**Kick-off memo: three-finger soft pneumatic gripper**

Our customers pack fruit, confectionery and small drinks cans with small robot arms. Hard jaws bruise the fruit and dent the cans. We need a soft gripper with three air-driven fingers that bolts to the robot's wrist. We plan to sell 600 a year. It is a middle-priced product: cost matters, but not ahead of a reliable grip.

**The work**
- Items are 20 to 80 mm across. An operator may reset the tool by hand when the product changes.
- The heaviest item is a full 250 ml can, 66 mm across and 0.3 kg. Items under 35 mm weigh less than 50 g.
- Dry items must stay put at 2.5 g in total, gravity included. Damp ones may be moved slowly but must not slip.
- The rate is 60 picks a minute. Whatever touches the work should last a million picks, and be replaceable on site with hand tools.
- Surfaces that touch the work must suit contact with food. The site is indoors, and the tool is wiped, not hosed.

**What it fits**
- Wrist: ISO 9409-1-50-4-M6, with a 31.5 H7 recess, a 6 H7 dowel hole and four M6 threads.
- Air: our existing controller has one outlet for 6 × 4 mm tube. It gives −70 to +100 kPa, and its relief valve opens at 120 kPa. The hose runs along the arm and will be tugged.

**Limits**
- No more than 220 mm from the wrist face to the fingertips.
- Under 600 g without the work.
- A person may push any rigid part of the body with 100 N, in any direction, without damage or lost settings. Air fittings are excepted.

Processes and suppliers are open.

## Design

**What the can and the careless hand ask for**

At 2.5 g the can pulls with 0.3 × 9.81 × 2.5 = 7.4 N. I assume friction of 0.6 on dry work, so each of three fingers must press with 7.4 / (3 × 0.6) = 4.1 N. The hard parts are sized by the 100 N push, which is far larger than any handling load.

**1. Coarse setting by hand, fine motion by air**

One fixed finger radius is the simplest layout. Set midway, at 25 mm, its tips must move 15 mm in for the smallest item and 15 mm out for the largest. I expect about 21 mm of inward travel at +100 kPa and 16 mm outward at −70 kPa. That leaves 1 mm to clear an 80 mm item, and little force on a small one.

So each finger sits in a module that slides radially, 15 mm in and 8 mm out from its setting for the can. The free gripping faces then lie on a circle of 27 to 73 mm. I set them about 4.5 mm inside the work's radius, so that the work preloads them. That covers items from 36 to 82 mm. Smaller ones are reached by curling, with less force, which suits their weight.

**2. A finger that is actuator, hinge and spring**

A pinned finger with a cylinder would need a bearing, a return spring and a soft pad. A hollow silicone finger, Shore A 60 and food grade, does all of it in one piece.

- It hangs 55 mm free, 20 mm wide and 25.5 mm deep, with four ribs at 11 mm pitch. Rib walls are 1.5 mm and the gripping wall is 5 mm. Pressure lengthens the ribbed back, the thick wall keeps its length, and the finger curls towards the work.
- Force: the narrowest air section, under a trough, is about 120 mm². At 100 kPa that is 12 N, about 7.5 mm from the middle of the gripping wall, or 0.09 N m. Blocked 37.5 mm below the root, the finger presses with about 1.5 × 0.09 / 0.0375 = 3.6 N. The preload adds to this, and I count on 4.5 N against the 4.1 N needed. This needs a test.
- Vacuum tends to fold the ribs sideways. An inner fillet of 7.5 mm along the gripping wall braces the side walls up to the troughs.

**3. Holding rubber without glue**

Moulding the finger as two bonded halves would put a seam in walls that stretch by an estimated 42%. I mould it whole over a loose mandrel, which leaves through the top of an enlarged heel.

The heel sits in a cover whose 2 mm floor enters a groove below it, and the bracket closes the open side. A plug shuts the mouth. Its bead stands 0.5 mm proud all round and squeezes the 2.5 mm heel wall by 20%. The plug's spigot passes through the cover and carries the air fitting, so the cover holds no air.

**4. Two screws that slide and swivel**

Each bracket has a cross slot with two M4 nuts, 13 mm apart. Their screws pass through two radial slots in a star-shaped plate. Moving both shifts the module; moving one against the other swivels it.

- At about 2 kN per screw and friction of 0.15, the clamp resists sliding with 0.15 × 4,000 = 600 N, against a push of 100 N. A sideways push on the cover's end, 17 mm from the screw line, twists the module with 1.7 N m; I estimate that the clamp holds 3 N m.
- An outward push at the bracket's foot, 45 mm down, tips it about its outer edge, 6.5 mm from the screws. This takes 100 × 45 / 6.5 = 690 N of the 4 kN clamp.
- The plate is 10 mm thick, with 6 mm left under 4 mm trays that sink most of each screw head. Arms reach 55 mm, because the bracket's head reaches 54 mm at full outward travel.

**5. One bar between wrist and hand**

Bolting the plate straight to the wrist would bury the wrist bolts, the clamp screws and the tubing. A single stem leaves 75 mm for Y-pieces and a short key.

A push on a cover's lower edge acts 130 mm below the flange and gives 13 N m. An 8 mm bar would see 13,000 / 50.3 = 258 MPa, above the roughly 240 MPa yield of 303 stainless. A 10 mm bar sees 13,000 / 98.2 = 132 MPa. At the plate's pin hole, a vertical push on a cover's end, 64 mm from the axis, gives 6,400 / 40 = 160 MPa.

The stem stands 14 mm deep in the flange, where an M6 set screw bears on a sunk flat. In the plate it stands 9 mm deep, with retaining compound and a 4 mm spring pin. The worst twist is 100 N × 64 mm = 6.4 N m. I estimate 11 N m at the set screw and 20 N m at the pin.

**6. A hose that pulls on metal**

The controller's hose plugs into an elbow on the flange's rim. A drilled way leads to a nipple underneath, so a tug never reaches a barb. Two barbed Y-pieces split the line to three branches, which loop outside the plate with slack for the slides. All fingers therefore move together.

**Making 600 a year**

| Piece | Material | Process, and what it asks |
|---|---|---|
| Wrist flange | 6061-T6 | Turned, then drilled and milled; round outline |
| Stem | 303 stainless | Turned from 10 mm bar; one flat, one cross hole |
| Star plate | 6061-T6 | Milled from two sides, cross-drilled |
| Bracket (3) | 6063-T6 | Sawn from a profile that already has the slot |
| Cover (3) | 6061-T6 | Milled; pocket corners of 3.5 mm let the cutter in |
| Heel plug (3) | 6061-T6 | Milled in three set-ups |
| Finger (3) | Silicone | Compression moulded; the neck must stretch over the mandrel |

Dedicated casting dies for the metal parts are hard to justify at 600 to 1,800 pieces a year. Bought: screws, nuts, washers, dowel, spring pin, four elbows, a nipple, five bonded seals, two Y-pieces and tube.

**Putting it together**

1. Fit dowel, elbow and nipple to the flange, and bolt it to the wrist. The star's arms would later block a straight driver at two of the four bolts.
2. Bond the stem into the plate and drive in the spring pin.
3. For each module, press the plug into the heel and slide both into the cover. Add the bracket, two M3 screws, the elbow and the slot nuts. Leak-test it.
4. Hang the modules under the plate, set equal radii and tighten.
5. Push the hand into the flange and tighten the set screw to 5 N m.
6. Fit the Y-pieces and tubes.

Set, cover and clamp screws take medium threadlocker; the clamp screws need it afresh after each resetting. To change a finger, release its tube, unscrew the elbow and the two cover screws, and slide the heel out.

**Verdict against the brief**

- Wrist: met, with a 31.48 mm boss, a 6 mm dowel and four M6 holes on a 50 mm circle.
- Air: the elbow takes the 6 mm tube. Its maker's pull-out force must still be checked against a tug.
- Items of 20 to 80 mm: to be tested. The slides cover 36 to 82 mm; smaller items rely on the fingers' curl.
- 0.3 kg dry at 2.5 g: missed. The expected hold, itself still to be tested, is 3 × 4.5 × 0.6 = 8.1 N against 7.4 N, a thin margin. A full can flung off the arm could hurt someone, and a friction grip is usually given twice the load. Before release each finger therefore needs a larger air section, to press with 2 × 4.1 = 8.2 N, and thicker walls, so that the vacuum doesn't fold it; neck and cover must grow to match, which will cost some mass and stroke time. With the same 0.9 N of preload, the air must bend each finger with (8.2 − 0.9) × 0.0375 / 1.5 = 0.18 N m, twice today's 0.09 N m. Still to be worked out are the air section that gives this, walls that stand −70 kPa and yet let the finger curl far enough, and a neck that still lets the mandrel out. The model doesn't have these changes yet.
- Damp items: to be tested. At friction of 0.3 the hold is 4 N against a weight of 2.9 N, so the robot must move gently. That is only 1.4 times the weight; the larger air section should give 7.4 N.
- 60 picks a minute: to be tested; I expect 0.15 s a stroke.
- A million picks: to be tested.
- Finger change with hand tools: met, with an 8 mm spanner and a 2 mm key.
- Food contact: a food-grade silicone is specified; its certificate must confirm it.
- Bruises and dents: to be tested, at the 8.2 N a finger that the can needs.
- Wiping: not shown; we must ask which cleaners the customers use, and check the bare aluminium against them.
- Length: met, 13 + 75 + 10 + 45 + 55 = 198 mm against 220 mm.
- Mass: about 540 g estimated, without the wrist bolts, against 600 g; to be worked out again with the larger fingers, and weighed.
- 100 N push: to be tested. By calculation the stem stays below yield and the clamp holds the module.
- Cost: not costed.

**Trade-offs, and one open point**

- Rubber hardness matters. I expect the ribs to fold at about −86 kPa, but a batch at Shore A 55 may fold near −71 kPa, almost at the working limit. A harder batch curls less. This stays open: before release, thicker walls or a closer hardness limit must keep the folding point well clear of −70 kPa. Hardness needs checking on every batch.
- The swivel has no stop, so its angle depends on the operator.
- The spring pin's hole is blind, so plate and stem stay together for good.

design.py (build123d, millimetres) builds the pieces and their assembly, and ends with product, the parts list, where each made piece names the folder of its shop programs. Its other words: bodies: what moves as one, the first standing still; joins: how the copies of a body hold; joints: a tree, each at 0 in the pose drawn; after: joints that move first; holds_by: the pair that keeps a setting, or hand, or load; lifted: off the floor for this move; flexible: thin and springy; stops: copies that meet at the end of a range; cables: drawn only; order: each copy with the way it comes from, and how far; show: about six seconds of the product at work; stands: false if it is held, hung or bolted down; mounted: what a wall, door or bench holds; comes_out: pulls right out; tube: a soft hose that may be pinched shut; prop: only held or worked on; flexes: a piece that bends as the hinge; bends: pressed aside as the other moves; part_of: the larger machine; limbs: a latch, tab or flap that bends as part of its piece; yearly: how many are made in a year; spec: the ratings, loads, sizes and flows of such a product; turn: leaves its place by turning; drives: what moves each axis; tools: tool points with their payload.

FILE: design.py
"""Three-finger soft pneumatic gripper: silicone bellows fingers in sliding modules under a star plate."""

from math import cos, radians, sin, tan

from build123d import *


# Layout
FINGER_ANGLES = (90, 210, 330)  # rear, left, right
MODULE_R = 24  # stem axis to a bracket's inner face, as set for the can
SLIDE_IN, SLIDE_OUT, SWIVEL = 15, 8, 15
CURL, SPREAD = 25, 18  # a finger's swing from upright: 21 mm in at +100 kPa and 16 mm out at -70 kPa
WRAP = 15  # its lower half curls this much further
SPLAY = 4.5  # the can bends it this far out, which preloads it by 4.5 mm at the tip
LIFT = 45  # the robot draws the gripper this far off the can

# Threads and their holes
M3, M4, M5, M6 = 3, 4, 5, 6
M3_CLEAR, M4_CLEAR, M6_CLEAR = 3.4, 4.5, 6.6
M3_CORE, M5_CORE, M6_CORE = 2.5, 4.2, 5
M3_HEAD = 6.72  # ISO 10642
EDGE, LEAD_IN = 0.4, 0.3

# Wrist flange, the tool's side of ISO 9409-1-50-4-M6: a boss for the wrist's 31.5 H7 recess, a dowel for its 6 H7 hole, and seats for four M6 x 12
FLANGE_D, FLANGE_T, FLANGE_EDGE = 65, 13, 0.5
WRIST_CIRCLE, WRIST_FIRST = 50, 45  # the first bolt's angle is from the dowel
WRIST_BORE_D, WRIST_BORE_DEPTH = 11, 8
CENTRING_D, CENTRING_PLAY, CENTRING_H = 31.5, 0.02, 3
DOWEL_D, DOWEL_L, DOWEL_IN, DOWEL_DEPTH, DOWEL_GRIP = 6, 12, 7, 8, 0.02
# The air enters at the back of its rim and leaves underneath, so that the supply hose pulls on the flange and on no barb
INLET_Z, INLET_FLAT, FEED_R, FEED_SINK, PASSAGE_D = 7.5, 1, 22, 1.5, 3

# Stem; each end stands on the floor of a deep H7 socket, which takes the bending: 100 N on a cover bears with 100 MPa in the flange
STEM_D, STEM_FREE = 10, 75
FLANGE_SOCKET, PLATE_SOCKET, PILOT_PLAY, PILOT_EDGE, VENT_D = 14, 9, 0.03, 0.5, 4.5
# Above, a set screw at 5 N m stands in a sunk flat: it takes up the play, clocks the hand, holds 11 N m and catches the stem if it eases
LOCK_Z, LOCK_L, FLAT_L, FLAT_DEPTH, FLAT_R = 7, 16, 6.2, 1, 0.5
# Below, a spring pin clocks the stem and holds 20 N m, and retaining compound fills the play
PIN_D, PIN_L, PIN_WALL, PIN_SLIT, PIN_Z, PIN_PAST, PIN_CLEAR = 4, 26, 0.8, 0.5, 5.5, 9.5, 1

# Star plate; each slot lies in a tray that sinks the screw's head, and a rib stands between the two of an arm
PLATE_T, ARM_W, ARM_END_R, ARM_ROOT_R = 10, 27, 5, 8
ARM_L = 55  # long enough for these modules
SLOT_PITCH, TRAY_W = 13, 9.6
TRAY_DEPTH = 4
TICK_PITCH, TICK_COUNT, TICK_FIRST, TICK_DEPTH = 2.5, 10, 24, 0.3  # setting scale on the rib, read at both screws

# Bracket; its cross slot takes the nuts of a 20-series profile, slot 6
BRACKET_W, BRACKET_H, LEG_T = 27, 45, 5.5
HEAD_L, HEAD_H, HEAD_BEVEL_L, HEAD_BEVEL_H, PROFILE_R = 22, 10.5, 6, 4, 0.5
TSLOT_X, TSLOT_MOUTH, TSLOT_W, TSLOT_LIP, TSLOT_SIDE, TSLOT_DEPTH, TSLOT_FLOOR = 15, 6.2, 10, 1.5, 4.5, 7.7, 2.5
GANG_D, GANG_X, GANG_DROP, GANG_PIN_D = 6, 5, 4.7, 3.4  # cross holes that join modules side by side
PEEP_D = 3  # in line with the port
TONGUE_W, NOTCH_H, NOTCH_R = 19, 8.8, 2

# Slot nuts and their screws
NUT_W, NUT_L, NUT_H, NUT_SIDE, NUT_BOSS_W, NUT_BOSS_H = 9.5, 9.5, 3.7, 2.2, 5.8, 0.8
CLAMP_SCREW_L, WASHER_T = 12, 0.8

# Cover; heights from its underside, depths from the bracket's leg
COVER_W, COVER_D, COVER_H, COVER_R = 25, 26.5, 24.5, 3
EAR_T, EAR_H, EAR_BLEND = 7, 33.5, 1
EAR_SCREW_PITCH, EAR_SCREW_Z, EAR_SCREW_L = 17, 29, 12
LUG_H, LUG_R, LUG_GAP, LUG_STEP = 8.5, 2, TONGUE_W + 0.4, 0.2
PORT_Z = 16
POCKET_W, POCKET_D, POCKET_H, POCKET_R, FLOOR_T = 22, 24, 20, 3.5, 2
BOSS_HOLE_D, LEAD_IN_FROM = 9, 14.5

# Heel plug; its bead squeezes the heel's wall by 20%, and by 15% in the corners
PLUG_PLAY, SPIGOT_PLAY, PLUG_R = 0.25, 0.1, 4
NOSE_L, NOSE_RELIEF, BEAD_L, BEAD, BEAD_LEAD = 6, 0.3, 3, 0.5, 0.8
PLUG_BORE_D, PLUG_BORE_TOP = 10, 19.5
SPIGOT_PROUD = 0.2  # the port's seal bears on the plug alone

# Finger, of food-grade silicone, Shore A 60, moulded straight; "high" is measured from the gripping face
FINGER_L, FINGER_W, FINGER_HIGH, STRIP_T, STRIP_R = 55, 20, 25.5, 4.5, 0.8
BACK_W, CREST_W, CREST_R, RIB_EDGE_R = 19.2, 17.5, 3.5, 1.8
RIB_COUNT, RIB_FIRST, RIB_PITCH, RIB_TAPER = 4, 7, 11, 6
TROUGH_HIGH, TROUGH_R = 16.5, 1.8
TIP_W, TIP_TAPER_L, TIP_R = 12, 9, 3
NAIL_SHORT, NAIL_END_R, NAIL_ROOT_R, NAIL_BLEND = 1, 3, 11.5, 2.5
PAD, PAD_DROP, PAD_R = 1, 2.5, 2  # the gripping face stands out from the neck
TREAD_COUNT, TREAD_FIRST, TREAD_PITCH, TREAD_R, TREAD_L, TREAD_DEPTH = 12, 9.5, 3.5, 0.8, 13, 0.5
RIB_WALL, CREST_WALL, GRIP_WALL, NECK_WALL, HEEL_WALL, CORE_R = 1.5, 2, 5, 2.2, 2.5, 1
GUSSET_R = 7.5  # a fillet inside, along the strip, braces each side wall up to the troughs, so that the vacuum can't fold the ribs over sideways
HEEL_TOP, HEEL_LEAD, MOUTH_R, MOUTH_DEPTH, MOUTH_BLEND = 11, 0.8, 3, 7, 0.5
NECK_W, NECK_D, NECK_PLAY = LUG_GAP, 19, 0.3
NECK_BLEND, FLARE_L, FLARE_DROP, FLARE_RISE = 1, 2.5, 0.2, 0.6  # the neck flares into the heel

# Air line: 6 x 4 tube, M5 push-in elbows, barbed Y-pieces
TUBE_D, TUBE_BORE = 6, 4
# Each M5 fitting is tightened to 1 N m on the steel ring of a bonded seal, which shuts in the rubber lip and limits its squeeze to 23%
SEAL_D, SEAL_T, LIP_D, LIP_BORE, LIP_SQUEEZE = 9, 1, 6.8, 5.7, 0.3
HEX_AF, HEX_L, STUD_L, STUD_BORE = 8, 10.5, 4, 2.5
PORT_THREAD, PORT_DRILL = 4.3, 5.7
SWIVEL_D, SWIVEL_L, SWIVEL_BARB = 5, 4.5, 0.4  # the body snaps over the stud's nose
ELBOW_D, ELBOW_REACH, SOCKET_D, SOCKET_L, SOCKET_DEPTH = 9, 9.5, 11.5, 18, 12
ELBOW_TURNS = (45, 82, -98, 90)  # from upright, about the port
NIPPLE_HEX_L, NIPPLE_L = 3, 8  # under the flange
Y_LEG, Y_SPREAD, Y_BORE, BARB_D, BARB_L, BARB_ON = 14, 33, 2.6, 4.6, 4, 10
Y_DROP = 25  # the first Y-piece, from the flange's underside
LINK_R, LINK_BEND, Y_ROLL = 24, 17, -20  # the second one hangs on the link
LINK_PULLS, REAR_PULLS, LEFT_PULLS, RIGHT_PULLS = (2.4, 2.4), (30, 42), (45, 55), (65, 40)  # how far a tube keeps the heading of each end

# Drinks can, 250 ml
CAN_D, CAN_H, CAN_RIM_D, CAN_SEAM, CAN_NECK_L, CAN_STEPS = 66, 90, 53, 2.5, 16, 4
CAN_DROP = 64  # from the plate to the can's rim

# Sizes that follow
PLATE_Z = CAN_H + CAN_DROP
FLANGE_Z = PLATE_Z + PLATE_T + STEM_FREE
PILOT_D, BOSS_D, INLET_R, DOWEL_HOLE_D = STEM_D - PILOT_PLAY, CENTRING_D - CENTRING_PLAY, FLANGE_D / 2 - INLET_FLAT, DOWEL_D - DOWEL_GRIP
LOCK_TOP = STEM_D / 2 - FLAT_DEPTH + LOCK_L
SCREW_R = MODULE_R + TSLOT_X
SLOT_FROM, SLOT_TO = SCREW_R - SLIDE_IN, SCREW_R + SLIDE_OUT
POCKET_Z = FLOOR_T + POCKET_H / 2
PLUG_W, PLUG_TOP, SPIGOT_D = POCKET_W - 2 * PLUG_PLAY, FLOOR_T + POCKET_H - PLUG_PLAY, BOSS_HOLE_D - 2 * SPIGOT_PLAY
MOUTH_D, MOUTH_W = POCKET_D - 2 * HEEL_WALL, POCKET_W - 2 * HEEL_WALL
SPIGOT_END = COVER_D + SPIGOT_PROUD
RIBS = [-RIB_FIRST - k * RIB_PITCH for k in range(RIB_COUNT)]
TROUGHS = [rib + RIB_PITCH / 2 for rib in RIBS]
NAIL_Z, HUB_X = RIBS[-1] - RIB_PITCH / 2, STRIP_T - PAD
LOW = (Align.CENTER, Align.CENTER, Align.MIN)
HIGH = (Align.CENTER, Align.CENTER, Align.MAX)

# Corners (x, z, radius) of the bracket's extruded section
BRACKET_SECTION = [
    (0, 0, PROFILE_R),
    (0, -BRACKET_H, PROFILE_R),
    (LEG_T, -BRACKET_H, PROFILE_R),
    (LEG_T, -HEAD_H, PROFILE_R),
    (HEAD_L - HEAD_BEVEL_L, -HEAD_H, 2),
    (HEAD_L, HEAD_BEVEL_H - HEAD_H, 2),
    (HEAD_L, 0, PROFILE_R),
    *[(TSLOT_X + side * wide / 2, -deep, r) for side in (1, -1) for wide, deep, r in
      [(TSLOT_MOUTH, 0, PROFILE_R), (TSLOT_MOUTH, TSLOT_LIP, PROFILE_R), (TSLOT_W, TSLOT_LIP, PROFILE_R), (TSLOT_W, TSLOT_SIDE, 1), (TSLOT_FLOOR, TSLOT_DEPTH, 1)][::side]],
]

# Corners (y, z, radius) of the plug's head
PLUG_SECTION = [(-PLUG_W / 2, HEEL_TOP, 0), (PLUG_W / 2, HEEL_TOP, 0), (PLUG_W / 2, PLUG_TOP, PLUG_R), (-PLUG_W / 2, PLUG_TOP, PLUG_R)]

# Corners (x, y, radius) of the star plate, its first arm along +x
ARM_ROOT = ARM_W / 2 / tan(radians(60))
HOLLOW_R = 2 * ARM_ROOT + ARM_ROOT_R * (1 / sin(radians(60)) - 1)
PLATE_OUTLINE = [
    (x * cos(radians(a)) - y * sin(radians(a)), x * sin(radians(a)) + y * cos(radians(a)), r)
    for a in (0, 120, 240)
    for x, y, r in ((ARM_L, -ARM_W / 2, ARM_END_R), (ARM_L, ARM_W / 2, ARM_END_R), (ARM_ROOT, ARM_W / 2, ARM_ROOT_R))
]


def rounded_outline(corners, plane=Plane.XY):
    """A face through corners (x, y, radius)."""
    face = Face(Wire.make_polygon([(x, y, 0) for x, y, _ in corners]))
    if face.normal_at().Z < 0:
        face = -face
    for x, y, r in corners:
        if r:
            face = face.fillet_2d(r, [face.vertices().sort_by_distance((x, y, 0))[0]])
    return plane * face


def make_flange():
    """The dowel lies along +x, the set screw along -x and the air inlet along -y."""
    with BuildPart() as flange:
        Cylinder(FLANGE_D / 2, FLANGE_T, align=LOW)
        chamfer(flange.edges().filter_by(GeomType.CIRCLE), FLANGE_EDGE)
        Cylinder(BOSS_D / 2, FLANGE_T + CENTRING_H, align=LOW)
        chamfer(flange.edges().group_by(Axis.Z)[-1], FLANGE_EDGE)
        with Locations((WRIST_CIRCLE / 2, 0, FLANGE_T)):
            CounterSinkHole(DOWEL_HOLE_D / 2, DOWEL_D / 2 + LEAD_IN, DOWEL_DEPTH, 90)
        with Locations(Plane.XY.reverse()):
            with PolarLocations(WRIST_CIRCLE / 2, 4, WRIST_FIRST):
                CounterBoreHole(M6_CLEAR / 2, WRIST_BORE_D / 2, WRIST_BORE_DEPTH)
            CounterSinkHole(STEM_D / 2, STEM_D / 2 + LEAD_IN, FLANGE_SOCKET, 90)
            Hole(VENT_D / 2)
        # Side lock
        with Locations(Plane((-FLANGE_D / 2, 0, LOCK_Z), z_dir=(-1, 0, 0))):
            Cylinder(M6 / 2, FLANGE_D / 2, align=HIGH, mode=Mode.SUBTRACT)
            Cylinder(M6_CLEAR / 2, FLANGE_D / 2 - LOCK_TOP, align=HIGH, mode=Mode.SUBTRACT)
        # Air way: an M5 port in a flat on the rim, and another in a spot face underneath
        with Locations(Plane((0, -INLET_R, INLET_Z), z_dir=(0, -1, 0))):
            Box(FLANGE_D, FLANGE_D, 2 * INLET_FLAT, align=LOW, mode=Mode.SUBTRACT)
            for d, deep in ((M5, PORT_THREAD), (M5_CORE, PORT_DRILL), (PASSAGE_D, INLET_R - FEED_R)):
                Cylinder(d / 2, deep, align=HIGH, mode=Mode.SUBTRACT)
        with Locations((0, -FEED_R, FEED_SINK)):
            Cylinder(WRIST_BORE_D / 2, FEED_SINK, align=HIGH, mode=Mode.SUBTRACT)
            Cylinder(M5 / 2, PORT_THREAD, align=LOW, mode=Mode.SUBTRACT)
            Cylinder(M5_CORE / 2, INLET_Z + PASSAGE_D / 2 - FEED_SINK, align=LOW, mode=Mode.SUBTRACT)
    return flange.part


def make_stem():
    with BuildPart() as stem:
        Cylinder(STEM_D / 2, STEM_FREE, align=LOW)
        Cylinder(PILOT_D / 2, PLATE_SOCKET, align=HIGH)
        with Locations((0, 0, STEM_FREE)):
            Cylinder(PILOT_D / 2, FLANGE_SOCKET, align=LOW)
        chamfer(stem.edges().group_by(Axis.Z)[0] + stem.edges().group_by(Axis.Z)[-1], PILOT_EDGE)
        with BuildSketch(Plane.XZ):
            with Locations((FLAT_DEPTH - STEM_D / 2, STEM_FREE + LOCK_Z)):
                RectangleRounded(STEM_D, FLAT_L, FLAT_R, align=(Align.MAX, Align.CENTER))
        extrude(amount=STEM_D, both=True, mode=Mode.SUBTRACT)
        with Locations(Plane((-STEM_D / 2, 0, PIN_Z - PLATE_T), z_dir=(-1, 0, 0))):
            Hole(PIN_D / 2)
    return stem.part


def make_plate():
    with BuildPart() as plate:
        extrude(rounded_outline(PLATE_OUTLINE), PLATE_T)
        chamfer(plate.edges().group_by(Axis.Z)[-1] + plate.edges().group_by(Axis.Z)[0], EDGE)
        for long, wide, deep in ((TRAY_W, TRAY_W, TRAY_DEPTH), (M4, M4_CLEAR, PLATE_T)):
            with BuildSketch(Plane.XY.offset(PLATE_T)):
                with PolarLocations((SLOT_FROM + SLOT_TO) / 2, 3), GridLocations(0, SLOT_PITCH, 1, 2):
                    SlotOverall(SLOT_TO - SLOT_FROM + long, wide)
            extrude(amount=-deep, mode=Mode.SUBTRACT)
        with Locations((0, 0, PLATE_T)):
            CounterSinkHole(STEM_D / 2, STEM_D / 2 + LEAD_IN, PLATE_SOCKET, 90)
            Hole(VENT_D / 2)
        # The spring pin enters from the hollow opposite the first arm
        with Locations(Plane((-HOLLOW_R, 0, PIN_Z), z_dir=(-1, 0, 0))):
            CounterSinkHole(PIN_D / 2, PIN_D / 2 + LEAD_IN, HOLLOW_R + PIN_PAST + PIN_CLEAR, 90)
        # Vee ticks across the rib of each arm
        with Locations((0, 0, PLATE_T)), PolarLocations(0, 3):
            with Locations(*[(TICK_FIRST + k * TICK_PITCH, 0) for k in range(TICK_COUNT)]):
                Box(TICK_DEPTH * 2**0.5, SLOT_PITCH, TICK_DEPTH * 2**0.5, rotation=(0, 45, 0), mode=Mode.SUBTRACT)
    return plate.part


def make_bracket():
    notch = [(-1, NOTCH_H - BRACKET_H, 0), (LEG_T, NOTCH_H - BRACKET_H, NOTCH_R), (LEG_T, NOTCH_H - BRACKET_H + 2 * NOTCH_R, 0),
             (2 * LEG_T, NOTCH_H - BRACKET_H + 2 * NOTCH_R, 0), (2 * LEG_T, -BRACKET_H - 1, 0), (-1, -BRACKET_H - 1, 0)]
    with BuildPart() as bracket:
        extrude(rounded_outline(BRACKET_SECTION, Plane.XZ), BRACKET_W / 2, both=True)
        # A notch at each side leaves the tongue that stands between the cover's lugs
        for side in (1, -1):
            extrude(rounded_outline(notch, Plane.XZ.offset(side * TONGUE_W / 2)), side * BRACKET_W, mode=Mode.SUBTRACT)
        with BuildSketch(Plane.XZ):
            with Locations((GANG_X, -GANG_DROP)):
                Circle(GANG_D / 2)
            with Locations((LEG_T / 2, PORT_Z - BRACKET_H)):
                Circle(GANG_PIN_D / 2)
        extrude(amount=BRACKET_W, both=True, mode=Mode.SUBTRACT)
        with BuildSketch(Plane.YZ):
            with Locations((0, EAR_SCREW_Z - BRACKET_H)), GridLocations(EAR_SCREW_PITCH, 0, 2, 1):
                Circle(M3 / 2)
            with Locations((0, PORT_Z - BRACKET_H)):
                Circle(PEEP_D / 2)
        extrude(amount=LEG_T, mode=Mode.SUBTRACT)
    return bracket.part


def make_cover():
    side_view = [(-LEG_T, 0, LUG_R), (COVER_D + 1, 0, 0), (COVER_D + 1, EAR_H, 0), (0, EAR_H, 0), (0, LUG_H, LUG_R), (-LEG_T, LUG_H, LUG_R)]
    with BuildPart() as cover:
        # The box stands on an oversize slab, so that the blend runs right round its top
        with BuildSketch(Plane.YZ.offset(-LEG_T)):
            with Locations((0, EAR_H / 2)):
                Rectangle(2 * COVER_W, 2 * EAR_H)
        extrude(amount=LEG_T + EAR_T)
        with BuildSketch(Plane.YZ.offset(EAR_T)):
            with Locations((0, COVER_H / 2)):
                RectangleRounded(COVER_W, COVER_H, COVER_R)
        extrude(amount=COVER_D - EAR_T)
        fillet(cover.faces().sort_by(Axis.X)[-1].edges(), COVER_R)
        fillet(cover.faces().filter_by(Axis.X).sort_by(Axis.X)[1].inner_wires()[0].edges(), EAR_BLEND)
        with BuildSketch(Plane.YZ):
            with Locations((0, EAR_H / 2)):
                RectangleRounded(COVER_W, EAR_H, COVER_R)
        extrude(amount=COVER_D, both=True, mode=Mode.INTERSECT)
        extrude(rounded_outline(side_view, Plane.XZ), COVER_W, both=True, mode=Mode.INTERSECT)
        with BuildSketch(Plane.YZ):
            Rectangle(LUG_GAP, 2 * EAR_H)
            with GridLocations(COVER_W, 0, 2, 1):
                Rectangle(2 * LUG_STEP, 2 * EAR_H)
        extrude(amount=-LEG_T, mode=Mode.SUBTRACT)
        # Pocket for heel and plug; the lugs' inner faces are relieved with it
        with BuildSketch(Plane.YZ.offset(-LEG_T)):
            with Locations((0, POCKET_Z)):
                RectangleRounded(POCKET_W, POCKET_H, POCKET_R)
        extrude(amount=LEG_T + POCKET_D, mode=Mode.SUBTRACT)
        with BuildSketch(Plane.YZ):
            with Locations((0, POCKET_Z)):
                RectangleRounded(POCKET_W + 2 * LEAD_IN, POCKET_H + 2 * LEAD_IN, POCKET_R + LEAD_IN)
            split(bisect_by=Plane.XZ.offset(-LEAD_IN_FROM), keep=Keep.BOTTOM)
        extrude(amount=2 * LEAD_IN, taper=45, mode=Mode.SUBTRACT)
        with BuildSketch(Plane.YZ):
            Rectangle(NECK_W, POCKET_H)
        extrude(amount=NECK_D + NECK_PLAY, mode=Mode.SUBTRACT)
        with Locations(Plane.YZ.offset(COVER_D)), Locations((0, PORT_Z)):
            Hole(BOSS_HOLE_D / 2, COVER_D - POCKET_D)
        with BuildSketch(Plane.YZ):
            with Locations((0, EAR_SCREW_Z)), GridLocations(EAR_SCREW_PITCH, 0, 2, 1):
                Circle(M3_CLEAR / 2)
        extrude(amount=EAR_T, mode=Mode.SUBTRACT)
        with Locations(Plane.YZ.offset(EAR_T)), Locations((0, EAR_SCREW_Z)), GridLocations(EAR_SCREW_PITCH, 0, 2, 1):
            Cone(0, M3_HEAD / 2, M3_HEAD / 2, align=HIGH, mode=Mode.SUBTRACT)
    return cover.part


def make_plug():
    with BuildPart() as plug:
        extrude(rounded_outline(PLUG_SECTION, Plane.YZ.offset(PLUG_PLAY)), POCKET_D - PLUG_PLAY)
        # Nose, with a bead that squeezes the heel's wall against cover and bracket, and room behind it for the rubber
        for z, long, swell in ((HEEL_TOP, NOSE_L, -NOSE_RELIEF), (HEEL_TOP - NOSE_L + BEAD_L, BEAD_L, BEAD)):
            with BuildSketch(Plane.XY.offset(z)):
                with Locations((POCKET_D / 2, 0)):
                    RectangleRounded(MOUTH_D + 2 * swell, MOUTH_W + 2 * swell, MOUTH_R)
            extrude(amount=-long)
        chamfer(plug.faces().sort_by(Axis.Z)[0].edges(), BEAD_LEAD)
        # Spigot through the cover's wall, with the M5 port
        with Locations(Plane.YZ.offset(SPIGOT_END)), Locations((0, PORT_Z)):
            Cylinder(SPIGOT_D / 2, SPIGOT_END - POCKET_D, align=HIGH)
            chamfer(plug.faces().sort_by(Axis.X)[-1].edges(), LEAD_IN)
            Cylinder(M5 / 2, PORT_THREAD, align=HIGH, mode=Mode.SUBTRACT)
            Cylinder(M5_CORE / 2, SPIGOT_END - POCKET_D / 2, align=HIGH, mode=Mode.SUBTRACT)
        with Locations((POCKET_D / 2, 0, 0)):
            Cylinder(PLUG_BORE_D / 2, PLUG_BORE_TOP, align=LOW, mode=Mode.SUBTRACT)
    return plug.part


def creases(part, below):
    """The edges under a height at which two faces meet at an angle."""
    def sharp(edge):
        normals = [face.normal_at(edge @ 0.5) for face in part.faces() if edge in face.edges()]
        return len(normals) == 2 and normals[0].get_angle(normals[1]) > 5

    return [edge for edge in part.edges() if (edge @ 0.5).Z < below - 0.01 and sharp(edge)]


def back_section(wall, floor, roof=0, gusset=0):
    """The section through a rib, less its walls and roof, placed at the finger's tip."""
    base, crest, high, r = BACK_W / 2 - wall, CREST_W / 2 - wall, FINGER_HIGH - roof, CREST_R - wall / 2
    return rounded_outline([(floor, -base, gusset), (high, -crest, r), (high, crest, r), (floor, base, gusset)], Plane((-PAD, 0, -FINGER_L)))


def valley(corners):
    """A cutter that arches over the finger's back: corners (radius, z, fillet) turned about the top of the strip."""
    hub = (HUB_X, 0, 0)
    return Solid.revolve(rounded_outline(corners, Plane(hub, (-1, 0, 0), (0, 1, 0))), 360, Axis(hub, (0, 0, 1)))


def flank(radius, wall=0):
    """From a trough's middle to the rib beside it; with a wall, to the chamber in that rib."""
    taper = radians(RIB_TAPER)
    return (radius - TROUGH_HIGH + STRIP_T - TROUGH_R) * tan(taper) + (TROUGH_R + wall) / cos(taper)


def trough(z, wall=0):
    """The valley between two ribs, grown by a wall's thickness for the inside."""
    apex, mouth = -flank(0, wall) / tan(radians(RIB_TAPER)), flank(FINGER_HIGH, wall)
    return valley([(apex, z, TROUGH_R + wall), (FINGER_HIGH, z - mouth, 0), (FINGER_HIGH, z + mouth, 0)])


def neck_valley(radius, wall, upper):
    """The valley over the first rib, as round as the others, which runs on up the neck through the corners given."""
    return valley([(radius, TROUGHS[0] - flank(radius, wall), TROUGH_R + wall), (FINGER_HIGH, TROUGHS[0] - flank(FINGER_HIGH, wall), 0), (FINGER_HIGH, HEEL_TOP, 0), *upper])


def make_finger_skin():
    top, neck, end, past = FLOOR_T + POCKET_R, NECK_D - HUB_X, NAIL_SHORT - FINGER_L, -2 * FINGER_L
    flare = [(neck + FLARE_L, HEEL_TOP, 0), (neck + FLARE_L, FLOOR_T + FLARE_RISE, 0), (neck, FLOOR_T - FLARE_DROP, NECK_BLEND)]
    nail = [(NAIL_ROOT_R, NAIL_Z + flank(NAIL_ROOT_R), NAIL_BLEND), (FINGER_HIGH, NAIL_Z + flank(FINGER_HIGH), 0), (FINGER_HIGH, past, 0),
            (0, past, 0), (0, end, 0), (NAIL_END_R, end, 2 * NAIL_BLEND)]
    side = [(HUB_X, top, 0), (0, top, 0), (0, PAD - PAD_DROP, PAD_R), (-PAD, -PAD - PAD_DROP, PAD_R), (-PAD, past, 0), (HUB_X, past, 0)]
    half = [(NECK_W / 2, top, 0), (NECK_W / 2, 0, PAD_R), (FINGER_W / 2, -PAD_DROP, PAD_R), (FINGER_W / 2, TIP_TAPER_L - FINGER_L, 2 * TIP_R), (TIP_W / 2, -FINGER_L, TIP_R)]
    with BuildPart() as bellows:
        extrude(back_section(0, STRIP_T / 2), FINGER_L + top)
        add([neck_valley(neck, 0, flare), *(trough(z) for z in TROUGHS[1:]), valley(nail)], mode=Mode.SUBTRACT)
        fillet([edge for edge in creases(bellows.part, top) if (edge @ 0.5).X > HUB_X - 1], RIB_EDGE_R)
    # The flat strip that doesn't stretch, with its tread
    with BuildPart() as strip:
        extrude(rounded_outline(side, Plane.XZ), FINGER_W, both=True)
        extrude(rounded_outline(half + [(-y, z, r) for y, z, r in half[::-1]], Plane.YZ), FINGER_HIGH, both=True, mode=Mode.INTERSECT)
        fillet([edge for edge in creases(strip.part, top) if (edge @ 0.5).X < 0.01], STRIP_R)
        with Locations(*[(TREAD_DEPTH - TREAD_R - PAD, 0, -TREAD_FIRST - k * TREAD_PITCH) for k in range(TREAD_COUNT)]):
            Cylinder(TREAD_R, TREAD_L, rotation=(90, 0, 0), mode=Mode.SUBTRACT)
    # Heel, which stands on the cover's floor
    with BuildPart() as skin:
        with BuildSketch(Plane.YZ):
            with Locations((0, POCKET_Z)):
                RectangleRounded(POCKET_W, POCKET_H, POCKET_R)
            split(bisect_by=Plane.XZ.offset(-HEEL_TOP), keep=Keep.TOP)
        extrude(amount=POCKET_D)
        chamfer(skin.faces().sort_by(Axis.X)[-1].edges().sort_by(Axis.Z)[:-1], HEEL_LEAD)
        add([bellows.part, strip.part])
    return skin.part


def make_finger_room():
    """The air space: mouth, neck, the channel along the strip and a chamber in each rib. The core stretches the neck by 27% and the troughs by 48% as it leaves."""
    top, neck, past = HEEL_TOP - 1, NECK_D - NECK_WALL - HUB_X, -2 * FINGER_L
    end = [(0, NAIL_Z + flank(0, RIB_WALL), 0), (FINGER_HIGH, NAIL_Z + flank(FINGER_HIGH, RIB_WALL), 0), (FINGER_HIGH, past, 0), (0, past, 0)]
    with BuildPart() as chambers:
        extrude(back_section(RIB_WALL, GRIP_WALL, CREST_WALL, GUSSET_R), FINGER_L + top)
        add([neck_valley(neck, RIB_WALL, [(neck, HEEL_TOP, 0)]), *(trough(z, RIB_WALL) for z in TROUGHS[1:]), valley(end)], mode=Mode.SUBTRACT)
        fillet(creases(chambers.part, top), CORE_R)
    with BuildPart() as room:
        with BuildSketch(Plane.XY.offset(HEEL_TOP)):
            with Locations((POCKET_D / 2, 0)):
                RectangleRounded(MOUTH_D, MOUTH_W, MOUTH_R)
        extrude(amount=-MOUTH_DEPTH)
        fillet(room.edges().group_by(Axis.Z)[0], MOUTH_BLEND)
        add(chambers.part)
    return room.part


def make_finger():
    with BuildPart() as finger:
        add(make_finger_skin())
        add(make_finger_room(), mode=Mode.SUBTRACT)
    return finger.part


# Bought parts


def turned(outline):
    """A solid of revolution about z, from its corners (radius, z)."""
    with BuildPart() as solid:
        with BuildSketch(Plane.XZ):
            Polygon(*outline, align=None)
        revolve(axis=Axis.Z)
    return solid.part


def make_screw(d, length, head, key, countersunk=False):
    """ISO 4762, or ISO 10642 if countersunk."""
    top = 0 if countersunk else d
    crown = [(d / 2, (d - head) / 2), (head / 2, 0)] if countersunk else [(d / 2, 0), (head / 2, 0), (head / 2, 0.9 * d), (0.45 * head, d)]
    with BuildPart() as screw:
        add(turned([(0, -length), (0.4 * d, -length), (d / 2, 0.1 * d - length), *crown, (0, top)]))
        with BuildSketch(Plane.XY.offset(top)):
            RegularPolygon(key / 2, 6, major_radius=False)
        extrude(amount=-0.5 * d, mode=Mode.SUBTRACT)
    return screw.part


def make_set_screw():
    """ISO 4026 M6, flat point; z = 0 is its top."""
    with BuildPart() as screw:
        add(turned([(0, -LOCK_L), (0.4 * M6, -LOCK_L), (M6 / 2, 0.1 * M6 - LOCK_L), (M6 / 2, 0), (0, 0)]))
        with BuildSketch():
            RegularPolygon(M6 / 4, 6, major_radius=False)
        extrude(amount=-0.5 * M6, mode=Mode.SUBTRACT)
    return screw.part


def make_dowel():
    with BuildPart() as dowel:
        Cylinder(DOWEL_D / 2, DOWEL_L, align=LOW)
        chamfer(dowel.edges().filter_by(GeomType.CIRCLE), 0.1 * DOWEL_D)
    return dowel.part


def make_spring_pin():
    """ISO 8752, as fitted; it is 4.5 across when free."""
    with BuildPart() as pin:
        Cylinder(PIN_D / 2, PIN_L, align=LOW)
        chamfer(pin.edges().filter_by(GeomType.CIRCLE), LEAD_IN)
        Hole(PIN_D / 2 - PIN_WALL)
        Box(PIN_D, PIN_SLIT, PIN_L, align=(Align.MIN, Align.CENTER, Align.MIN), mode=Mode.SUBTRACT)
    return pin.part


def make_washer(bore, d, thick):
    with BuildPart() as washer:
        Cylinder(d / 2, thick, align=LOW)
        Hole(bore / 2)
    return washer.part


def make_slot_nut():
    """z = 0 is the shoulder that bears on the slot's lips."""
    half = [(NUT_BOSS_W / 2, NUT_BOSS_H), (NUT_BOSS_W / 2, 0), (NUT_W / 2 - EDGE, 0), (NUT_W / 2, -EDGE), (NUT_W / 2, -NUT_SIDE), (NUT_BOSS_W / 2, -NUT_H)]
    with BuildPart() as nut:
        with BuildSketch(Plane.XZ):
            Polygon(*half, *[(-x, z) for x, z in half[::-1]], align=None)
        extrude(amount=NUT_L / 2, both=True)
        Cylinder(M4 / 2, 4 * NUT_H, mode=Mode.SUBTRACT)
    return nut.part


def elbow_nose():
    r = SWIVEL_D / 2
    return turned([(0, 0), (r, 0), (r, SWIVEL_L / 2), (r + SWIVEL_BARB, SWIVEL_L / 2), (r - SWIVEL_BARB, SWIVEL_L), (0, SWIVEL_L)])


def make_elbow_stud():
    """The plated brass half of the elbow; z = 0 bears on the sealing washer."""
    with BuildPart() as stud:
        with BuildSketch():
            RegularPolygon(HEX_AF / 2, 6, major_radius=False)
        extrude(amount=HEX_L)
        add(turned([(0, 0), (HEX_AF / 2, 0), (HEX_AF / 2, 1), (HEX_AF, 3), (HEX_AF, HEX_L - 3), (HEX_AF / 2, HEX_L - 0.8), (HEX_AF / 2, HEX_L), (0, HEX_L)]), mode=Mode.INTERSECT)
        Cylinder(M5 / 2, STUD_L, align=HIGH)
        chamfer(stud.faces().sort_by(Axis.Z)[0].edges(), 0.5)
        with Locations((0, 0, HEX_L)):
            add(elbow_nose())
        Hole(STUD_BORE / 2)
    return stud.part


def make_nipple():
    """z = 0 bears on the sealing washer."""
    r, tip = TUBE_BORE / 2, NIPPLE_HEX_L + NIPPLE_L
    with BuildPart() as nipple:
        with BuildSketch():
            RegularPolygon(HEX_AF / 2, 6, major_radius=False)
        extrude(amount=NIPPLE_HEX_L)
        add(turned([(0, -STUD_L), (M5 / 2 - 0.5, -STUD_L), (M5 / 2, 0.5 - STUD_L), (M5 / 2, 0), (r, 0), (r, tip - BARB_L), (BARB_D / 2, tip - BARB_L), (r - 0.2, tip), (0, tip)]))
        Hole(STUD_BORE / 2)
    return nipple.part


def make_elbow_body():
    """The plastic half, with its release collar; the tube leaves along +x."""
    r, socket = ELBOW_D / 2, SOCKET_D / 2
    with BuildPart() as body:
        Cylinder(r, ELBOW_REACH, align=LOW)
        with BuildSketch(Plane.XY.offset(ELBOW_REACH)):
            add(rounded_outline([(-r - 0.5, 0, 0), (SOCKET_L, 0, 0), (SOCKET_L, socket - 0.5, 0), (SOCKET_L - 1, socket - 0.5, 0), (SOCKET_L - 1, socket - 2, 0),
                                 (SOCKET_L - 2.5, socket - 2, 0), (SOCKET_L - 2.5, socket, 0.5), (-r - 0.5, socket, r)]))
        revolve(axis=Axis((0, 0, ELBOW_REACH), (1, 0, 0)))
        Cylinder(STUD_BORE / 2, ELBOW_REACH, align=LOW, mode=Mode.SUBTRACT)
        add(elbow_nose(), mode=Mode.SUBTRACT)
        with Locations(Plane((SOCKET_L, 0, ELBOW_REACH), z_dir=(1, 0, 0))):
            Cylinder(TUBE_D / 2, SOCKET_DEPTH, align=HIGH, mode=Mode.SUBTRACT)
            Cylinder(TUBE_BORE / 2, SOCKET_L + TUBE_BORE / 2, align=HIGH, mode=Mode.SUBTRACT)
    return body.part


Y_LEGS = [Rot(0, 0, 0), Rot(0, 180 + Y_SPREAD, 0), Rot(0, 180 - Y_SPREAD, 0)]  # inlet, left outlet, right outlet


def make_y_piece():
    r = TUBE_BORE / 2
    barbs = [(radius, Y_LEG - k * BARB_L) for k in (2, 1) for radius in (r, BARB_D / 2)]
    leg = turned([(0, 0), (r, 0), *barbs, (r - 0.2, Y_LEG), (0, Y_LEG)])
    with BuildPart() as y_piece:
        Sphere(r + 0.8, rotation=(90, 0, 0))
        with Locations(*Y_LEGS):
            add(leg)
        Sphere(Y_BORE / 2 + 0.3, rotation=(90, 0, 0), mode=Mode.SUBTRACT)
        with Locations(*Y_LEGS):
            Cylinder(Y_BORE / 2, Y_LEG, align=LOW, mode=Mode.SUBTRACT)
    return y_piece.part


def tube_path(start, start_in, end, end_in, pulls):
    """From one mouth to another; each place's z points out of its mouth, and the tube runs straight where it is pushed on or in."""
    a, b = Plane(start), Plane(end)
    bend = [a.origin, a.origin + a.z_dir * pulls[0], b.origin + b.z_dir * pulls[1], b.origin]
    return Wire([Line(a.origin - a.z_dir * start_in, a.origin).edge(), Bezier(*bend).edge(), Line(b.origin, b.origin - b.z_dir * end_in).edge()])


def make_tube(path):
    with BuildPart() as tube:
        with BuildSketch(Plane(path @ 0, z_dir=path % 0)):
            Circle(TUBE_D / 2)
            Circle(TUBE_BORE / 2, mode=Mode.SUBTRACT)
        sweep(path=path)
    return tube.part


def make_can():
    r, rim, step = CAN_D / 2, CAN_RIM_D / 2, CAN_NECK_L / CAN_STEPS
    top, fall = CAN_H - CAN_SEAM, (r - rim + 1) / CAN_STEPS
    neck = [(r - (k + j) * fall, top - CAN_NECK_L + (k + j / 2) * step, 2) for k in range(CAN_STEPS) for j in (0, 1)]
    outline = [(0, 3, 0), (r - 4, 3, 0), (r - 4, 0, 0.5), (r - 2, 0, 0.5), (r - 2, 3, 0), (r, 6, 3), *neck,
               (rim - 1, top, 0), (rim - 1.5, top, 0), (rim - 2.5, top - 3, 0), (0, top - 3, 0)]
    with BuildPart() as can:
        revolve(rounded_outline(outline, Plane.XZ), Axis.Z)
    return can.part


def make_can_end():
    """z = 0 is the underside of the seam."""
    rim = CAN_RIM_D / 2
    outline = [(0, -3, 0), (rim - 2.5, -3, 0), (rim - 1.5, 0, 0), (rim, 0, 0.5), (rim, CAN_SEAM, 0.6), (rim - 1.5, CAN_SEAM, 0.6),
               (rim - 3.5, -2.5, 0.5), (rim - 5.5, -1, 1), (0, -1, 0)]
    with BuildPart() as end:
        revolve(rounded_outline(outline, Plane.XZ), Axis.Z)
        with BuildSketch(Plane.XY.offset(-1)):
            with Locations((-7, 0)):
                SlotOverall(24, 17)
            with Locations((-10, 0)):
                Circle(6, mode=Mode.SUBTRACT)
        extrude(amount=1)
    return end.part

# Places
MODULES = [Rot(0, 0, angle) * Pos(MODULE_R, 0, PLATE_Z) for angle in FINGER_ANGLES]
ROOTS = [module * Pos(LEG_T, 0, -BRACKET_H) for module in MODULES]
HEEL = Pos(POCKET_D / 2, 0, HEEL_TOP - NOSE_L + BEAD_L / 2)
FINGERS = [root * HEEL * Rot(0, -SPLAY, 0) * HEEL.inverse() for root in ROOTS]
OUTWARD = Rot(0, 90, 0)
CLOCK = Rot(0, 0, FINGER_ANGLES[1])  # the dowel points to the left finger; set screw, spring pin and inlet face the back
PLATE, FLANGE = Pos(0, 0, PLATE_Z) * CLOCK, Pos(0, 0, FLANGE_Z) * CLOCK
PORTS = [*(root * Pos(SPIGOT_END, 0, PORT_Z) * OUTWARD for root in ROOTS), FLANGE * Rot(0, 0, -90) * Pos(INLET_R, 0, INLET_Z) * OUTWARD]
FEED_PORT = FLANGE * Pos(0, -FEED_R, FEED_SINK) * Rot(180, 0, 0)
ELBOWS = [port * Pos(0, 0, SEAL_T + HEX_L) * Rot(0, 0, 180 + turn) for port, turn in zip(PORTS, ELBOW_TURNS)]
SOCKETS = [elbow * Pos(SOCKET_L, 0, ELBOW_REACH) * OUTWARD for elbow in ELBOWS]
CLAMPS = [module * Pos(TSLOT_X, side * SLOT_PITCH / 2, 0) for module in MODULES for side in (-1, 1)]
FIRST_Y = Pos(FEED_PORT.position - (0, 0, FEED_SINK + Y_DROP))
LINK = Pos(0, 0, -Y_LEG) * Pos(LINK_R, 0, 0) * Rot(0, -LINK_BEND, 0) * Pos(-LINK_R, 0, -Y_LEG)
Y_PIECES = [FIRST_Y, FIRST_Y * Rot(0, -Y_SPREAD, 0) * LINK * Rot(0, 0, Y_ROLL)]
BARBS = [[y * leg * Pos(0, 0, Y_LEG) for leg in Y_LEGS] for y in Y_PIECES]
TUBE_PATHS = {
    "Feed tube": Line(FEED_PORT.position - (0, 0, SEAL_T + NIPPLE_HEX_L), BARBS[0][0].position - (0, 0, BARB_ON)),
    "Link tube": tube_path(BARBS[0][2], BARB_ON, BARBS[1][0], BARB_ON, LINK_PULLS),
    "Rear tube": tube_path(BARBS[1][1], BARB_ON, SOCKETS[0], SOCKET_DEPTH, REAR_PULLS),
    "Left tube": tube_path(BARBS[0][1], BARB_ON, SOCKETS[1], SOCKET_DEPTH, LEFT_PULLS),
    "Right tube": tube_path(BARBS[1][2], BARB_ON, SOCKETS[2], SOCKET_DEPTH, RIGHT_PULLS),
}

if __name__ == "__main__":
    bracket, cover, plug, finger = make_bracket(), make_cover(), make_plug(), make_finger()
    cover_screw = make_screw(M3, EAR_SCREW_L, M3_HEAD, 2, countersunk=True)
    clamp_screw, washer, nut = make_screw(M4, CLAMP_SCREW_L, 7, 3), make_washer(4.3, 9, WASHER_T), make_slot_nut()
    seal, lip = make_washer(LIP_D, SEAL_D, SEAL_T), make_washer(LIP_BORE, LIP_D, SEAL_T + LIP_SQUEEZE)
    stud, elbow, y_piece = make_elbow_stud(), make_elbow_body(), make_y_piece()
    tubes = {name: make_tube(path) for name, path in TUBE_PATHS.items()}
    assembly = Compound(children=[
        FLANGE * make_flange(),  # Wrist flange-1
        FLANGE * Pos(WRIST_CIRCLE / 2, 0, FLANGE_T - DOWEL_IN) * make_dowel(),  # Dowel-1
        FLANGE * Pos(-LOCK_TOP, 0, LOCK_Z) * Rot(0, -90, 0) * make_set_screw(),  # Stem screw-1
        PLATE * Pos(0, 0, PLATE_T) * make_stem(),  # Stem-1
        PLATE * make_plate(),  # Star plate-1
        PLATE * Pos(PIN_PAST - PIN_L, 0, PIN_Z) * OUTWARD * make_spring_pin(),  # Spring pin-1
        *[module * bracket for module in MODULES],  # Bracket
        *[clamp * Pos(0, 0, -TSLOT_LIP) * nut for clamp in CLAMPS],  # Slot nut
        *[clamp * Pos(0, 0, PLATE_T - TRAY_DEPTH) * washer for clamp in CLAMPS],  # Washer
        *[clamp * Pos(0, 0, PLATE_T - TRAY_DEPTH + WASHER_T) * clamp_screw for clamp in CLAMPS],  # Clamp screw
        *[root * cover for root in ROOTS],  # Cover
        *[root * Pos(EAR_T, side * EAR_SCREW_PITCH / 2, EAR_SCREW_Z) * OUTWARD * cover_screw for root in ROOTS for side in (-1, 1)],  # Cover screw
        *[root * plug for root in ROOTS],  # Heel plug
        *[place * finger for place in FINGERS],  # Finger
        *[port * seal for port in (*PORTS, FEED_PORT)],  # Sealing washer
        *[port * Pos(0, 0, -LIP_SQUEEZE / 2) * lip for port in (*PORTS, FEED_PORT)],  # Sealing lip
        FEED_PORT * Pos(0, 0, SEAL_T) * make_nipple(),  # Feed nipple-1
        *[port * Pos(0, 0, SEAL_T) * stud for port in PORTS],  # Elbow stud
        *[place * elbow for place in ELBOWS],  # Elbow body
        *[place * y_piece for place in Y_PIECES],  # Y-piece
        Pos() * tubes["Feed tube"],  # Feed tube-1
        Pos() * tubes["Link tube"],  # Link tube-1
        Pos() * tubes["Rear tube"],  # Rear tube-1
        Pos() * tubes["Left tube"],  # Left tube-1
        Pos() * tubes["Right tube"],  # Right tube-1
        Pos() * make_can(),  # Can-1
        Pos(0, 0, CAN_H - CAN_SEAM) * make_can_end(),  # Can end-1
    ])


KNUCKLE = Vector(TROUGH_HIGH / 2 - PAD, 0, TROUGHS[2])
ALU = "aluminium 6061-T6"
ELBOW = "long push-in elbow, M5 stud, for 6 mm tube, pressure and vacuum"
SEAL = "bonded seal M5, 5.7 x 9 x 1, steel ring with NBR lip"
STUD_THREAD = [{"male": True, "d": M5, "pitch": 0.8, "from": [0, 0, 0], "to": [0, 0, -STUD_L]}]
SIDES, INLET, FEED = (1, 2, 3), 4, 5  # the numbers of the five ports
RADIAL = [[cos(radians(a)), sin(radians(a)), 0] for a in FINGER_ANGLES]
ACROSS = [[-y, x, 0] for x, y, _ in RADIAL]
UP, DOWN = [0, 0, 1], [0, 0, -1]


def pair(name, n):
    return [f"{name}-{2 * n - 1}", f"{name}-{2 * n}"]


def back(way):
    return [-v for v in way]


def fingers(bend, wrap=0):
    """All three fingers share one air line, and move together."""
    return {**{f"bend {n}": bend for n in SIDES}, **{f"tip curl {n}": wrap for n in SIDES}}


def seal_step(n, way):
    return {"put": [f"Sealing washer-{n}", f"Sealing lip-{n}"], "from": way, "travel": 10}


def elbow_steps(n):
    way = Plane(PORTS[n - 1]).z_dir
    return [seal_step(n, way), {"put": [f"Elbow stud-{n}", f"Elbow body-{n}"], "from": way, "travel": 15}]


def module_steps(n):
    out = RADIAL[n - 1]
    return {"group": f"module {n}", "steps": [
        {"put": [f"Cover-{n}"]},
        {"group": f"finger {n}", "steps": [{"put": [f"Finger-{n}"]}, {"put": [f"Heel plug-{n}"], "from": UP, "travel": 15}]},
        {"put": [f"@finger {n}"], "from": back(out), "travel": 40},
        {"put": [f"Bracket-{n}"], "from": back(out), "travel": 30},
        {"put": pair("Cover screw", n), "from": out, "travel": 40},
        *elbow_steps(n),
        {"put": [f"Slot nut-{2 * n - 1}"], "from": back(ACROSS[n - 1]), "travel": 20},
        {"put": [f"Slot nut-{2 * n}"], "from": ACROSS[n - 1], "travel": 20},
    ]}


product = {
    "name": "Three-finger soft pneumatic gripper",
    "yearly": 600,
    "pieces": {
        "Wrist flange": {"folder": "wrist_flange", "material": ALU, "finish": "aluminium"},
        "Stem": {"folder": "stem", "material": "stainless steel 303", "finish": "polished stainless steel"},
        "Star plate": {"folder": "star_plate", "material": ALU, "finish": "aluminium"},
        "Bracket": {"folder": "bracket", "material": "aluminium 6063-T6", "finish": "aluminium"},
        "Cover": {"folder": "cover", "material": ALU, "finish": "#0a9fd0 anodised aluminium"},
        "Heel plug": {"folder": "heel_plug", "material": ALU, "finish": "aluminium"},
        "Finger": {"folder": "finger", "material": "silicone", "finish": "black rubber"},
        "Stem screw": {"bought": f"ISO4026 M6x{LOCK_L}", "finish": "stainless steel"},
        "Dowel": {"bought": f"ISO2338 {DOWEL_D}x{DOWEL_L}", "finish": "stainless steel"},
        "Spring pin": {"bought": f"slotted spring pin ISO 8752, {PIN_D} x {PIN_L}", "material": "stainless spring steel 301", "finish": "stainless steel", "grams": 1.6},
        "Cover screw": {"bought": f"ISO10642 M3x{EAR_SCREW_L}", "finish": "stainless steel"},
        "Clamp screw": {"bought": f"ISO4762 M4x{CLAMP_SCREW_L}", "finish": "stainless steel"},
        "Washer": {"bought": "ISO7089 M4", "finish": "stainless steel"},
        "Slot nut": {"bought": "sliding T-slot nut M4, 20-series slot 6", "material": "mild steel S235", "finish": "nickel", "grams": 2.4,
                     "threads": [{"male": False, "d": M4, "pitch": 0.7, "from": [0, 0, NUT_BOSS_H], "to": [0, 0, -NUT_H]}]},
        "Sealing washer": {"bought": SEAL, "material": "mild steel S235", "finish": "blackened steel", "grams": 0.2},
        "Sealing lip": {"bought": SEAL, "material": "rubber NBR", "finish": "black rubber", "grams": 0.02},
        "Feed nipple": {"bought": "barbed nipple, M5 stud, for 4 mm bore tube", "material": "brass C360", "finish": "nickel", "grams": 2.3, "threads": STUD_THREAD},
        "Elbow stud": {"bought": ELBOW, "material": "brass C360", "finish": "nickel", "grams": 4.5, "threads": STUD_THREAD},
        "Elbow body": {"bought": ELBOW, "material": "PBT-GF30", "finish": "#e2e2dc plastic", "grams": 3},
        "Y-piece": {"bought": "barbed Y-connector for 4 mm bore tube", "material": "PP", "finish": "#eeeeee plastic", "grams": 0.4},
        **{name: {"bought": "polyurethane air tube 6 x 4", "material": "TPU", "finish": "clear", "flexible": True, "tube": TUBE_D} for name in TUBE_PATHS},
        "Can": {"bought": "drinks can 250 ml, full", "material": "steel DC01", "finish": "gold", "grams": 297, "prop": True},
        "Can end": {"bought": "drinks can 250 ml, full", "material": "aluminium 5052-H32", "finish": "aluminium", "grams": 3, "prop": True},
    },
    "bodies": {
        "frame": [],
        **{f"module {n}": [f"{name}-{n}" for name in ("Bracket", "Cover", "Heel plug", "Sealing washer", "Sealing lip", "Elbow stud", "Elbow body")]
           + [copy for name in ("Slot nut", "Washer", "Clamp screw", "Cover screw") for copy in pair(name, n)] for n in SIDES},
        **{f"finger {n}": [f"Finger-{n}"] for n in SIDES},
        "can": ["Can-1", "Can end-1"],
    },
    "joins": [
        ["Dowel-1", "Wrist flange-1", "press"], ["Stem-1", "Star plate-1", "glue"], ["Spring pin-1", "Star plate-1", "press"], ["Spring pin-1", "Stem-1", "press"],
        *[[f"Elbow body-{n}", f"Elbow stud-{n}", "snap"] for n in (*SIDES, INLET)],
        # Each tube is stretched 15% over its barbs
        ["Feed tube-1", "Feed nipple-1", "press"],
        ["Feed tube-1", "Y-piece-1", "press"], ["Link tube-1", "Y-piece-1", "press"], ["Left tube-1", "Y-piece-1", "press"],
        ["Link tube-1", "Y-piece-2", "press"], ["Rear tube-1", "Y-piece-2", "press"], ["Right tube-1", "Y-piece-2", "press"],
    ],
    "joints": [
        # Set by hand with the two clamp screws eased; the swivel has no stop, and goes further as the nuts slide apart in their slot
        *[{"name": f"setting {n}", "type": "turn-slide", "on": "frame", "moves": f"module {n}", "at": (MODULES[n - 1] * Pos(TSLOT_X, 0, 0)).position,
           "axis": RADIAL[n - 1], "about": UP, "after": {"can": LIFT}, "range": {"slide": [-SLIDE_IN, SLIDE_OUT], "turn": [-SWIVEL, SWIVEL]},
           "holds_by": [f"Washer-{2 * n}", "Star plate-1"]} for n in SIDES],
        # The heel stays in its cover and the finger curls evenly over its four troughs
        *[{"name": f"bend {n}", "type": "hinge", "on": f"module {n}", "moves": f"finger {n}", "flexes": f"Finger-{n}", "after": {"can": LIFT},
           "at": (ROOTS[n - 1] * Pos(STRIP_T, 0, -PAD_DROP)).position, "axis": ACROSS[n - 1], "range": [SPLAY - SPREAD, SPLAY + CURL]} for n in SIDES],
        # The can has no guide: all three fingers hold it by friction, and the robot lifts the gripper off it
        {"name": "can", "type": "slide", "on": "frame", "moves": "can", "at": [0, 0, 0], "axis": DOWN, "range": [0, LIFT], "comes_out": True, "lifted": True, "holds_by": ["tip curl 1", "Can-1"]},
    ],
    "stops": [{"joint": f"setting {n}.slide", "at": end, "between": [f"Clamp screw-{2 * n}", "Star plate-1"]} for n in SIDES for end in (-SLIDE_IN, SLIDE_OUT)],
    "bends": [[f"{tube} tube-1", f"Elbow body-{n}"] for n, tube in zip(SIDES, ("Rear", "Left", "Right"))],
    # The lower half of a finger curls on round the work, by the same air as its root and never alone
    "limbs": [{"name": f"tip curl {n}", "of": f"Finger-{n}", "box": [[-FINGER_W, -FINGER_W, -2 * FINGER_L], [2 * FINGER_HIGH, FINGER_W, KNUCKLE.Z]],
               "at": (FINGERS[n - 1] * Pos(KNUCKLE)).position, "axis": ACROSS[n - 1], "range": [0, WRAP], "after": {"can": LIFT}} for n in SIDES],
    # Each finger is its own actuator: with its preload it presses the can with 4.5 N at 100 kPa; the relief valve opens at 120 kPa, and a stroke takes 0.15 s
    "drives": [{"joint": f"bend {n}", "by": [f"Heel plug-{n}", f"Finger-{n}"], "rated": 0.17, "peak": 0.2, "speed": 170} for n in SIDES],
    # On dry work (friction 0.6) the grip holds 8 N, the payload at 2.5 g; on wet or oily work (0.3) it holds 4 N, and the robot must move gently.
    "tools": [{"on": "Finger-1", "at": [0, 0, PLATE_Z - BRACKET_H + RIBS[-1]], "payload_kg": 0.3}],
    # The flange goes on the wrist before the hand, so that a straight driver reaches its bolts; the hand comes off by the set screw and the three elbows' collars.
    # Set, cover and clamp screws take medium threadlocker
    "order": [
        {"put": ["Wrist flange-1"]},
        {"put": ["Dowel-1"], "from": UP, "travel": 12},
        *elbow_steps(INLET),
        seal_step(FEED, DOWN),
        {"put": ["Feed nipple-1"], "from": DOWN, "travel": 10},
        {"group": "hand", "steps": [
            {"put": ["Star plate-1"]},
            {"put": ["Stem-1"], "from": UP, "travel": 12},
            {"put": ["Spring pin-1"], "from": back(RADIAL[1]), "travel": 30},
            *[step for n in SIDES for step in (
                module_steps(n),
                {"put": [f"@module {n}"], "from": DOWN, "travel": 20},
                {"put": pair("Washer", n), "from": UP, "travel": 10},
                {"put": pair("Clamp screw", n), "from": UP, "travel": 20})]]},
        {"put": ["@hand"], "from": DOWN, "travel": 20},
        {"put": ["Stem screw-1"], "from": back(RADIAL[1]), "travel": 30},
        # The tubes come straight, and are bent by hand as each end is pushed home
        {"put": ["Feed tube-1"], "from": DOWN, "travel": NIPPLE_L + 1},
        {"put": ["Y-piece-1"], "from": DOWN, "travel": BARB_ON + 1},
        {"put": ["Link tube-1"], "from": Plane(BARBS[0][2]).z_dir, "travel": BARB_ON + 1},
        {"put": ["Y-piece-2"], "from": -Plane(BARBS[1][0]).z_dir, "travel": BARB_ON + 1},
        *[{"put": [f"{tube} tube-1"], "from": Plane(socket).z_dir, "travel": SOCKET_DEPTH + 1} for tube, socket in zip(("Rear", "Left", "Right"), SOCKETS)],
        {"put": ["Can-1", "Can end-1"], "from": DOWN, "travel": LIFT},
    ],
    "show": [
        {"move": fingers(-2 / 3 * SPREAD), "seconds": 0.7},
        {"move": {"can": LIFT}, "seconds": 0.9},
        {"move": fingers(CURL - WRAP / 2, WRAP), "seconds": 0.9},
        {"move": fingers(-2 / 3 * SPREAD), "seconds": 0.9},
        {"move": {"can": 0}, "seconds": 0.9},
        {"move": fingers(0), "seconds": 0.7},
        {"move": fingers(0), "seconds": 1},
    ],
    # Supply: one air line, -70 to +100 kPa; the first Y-piece feeds finger 2, the second fingers 1 and 3.
    # Valves, relief valve and stop circuit are the controller's, and the tool has no electric part.
    # The controller's hose comes along the robot's arm and plugs into the swivel elbow on the flange
    "cables": [],
    "spec": {
        "grams": 500,
        "size": [None, None, FLANGE_Z + FLANGE_T + DOWEL_L - DOWEL_IN],  # with the can
        "mates": [["Wrist flange-1", f"PCD {WRIST_CIRCLE}"]],
        # A hand's full force; tool and can at 2.5 g come to 20 N
        "loads": [{"on": on, "newtons": 100, "way": way} for on in ("Star plate-1", "Cover-1") for way in (DOWN, RADIAL[0], ACROSS[0])],
        # Each passage ends in the closed last chamber of a finger, and the air leaves the way it came
        "flows": [{"of": "air", "bar": 1, "in": (SOCKETS[INLET - 1] * Pos(0, 0, -2)).position, "out": (place * Pos(TROUGH_HIGH, 0, RIBS[-1])).position, "bore": 2} for place in FINGERS],
    },
    "stands": False,
    "mounted": ["Wrist flange-1"],
    "part_of": "robot arm",
}
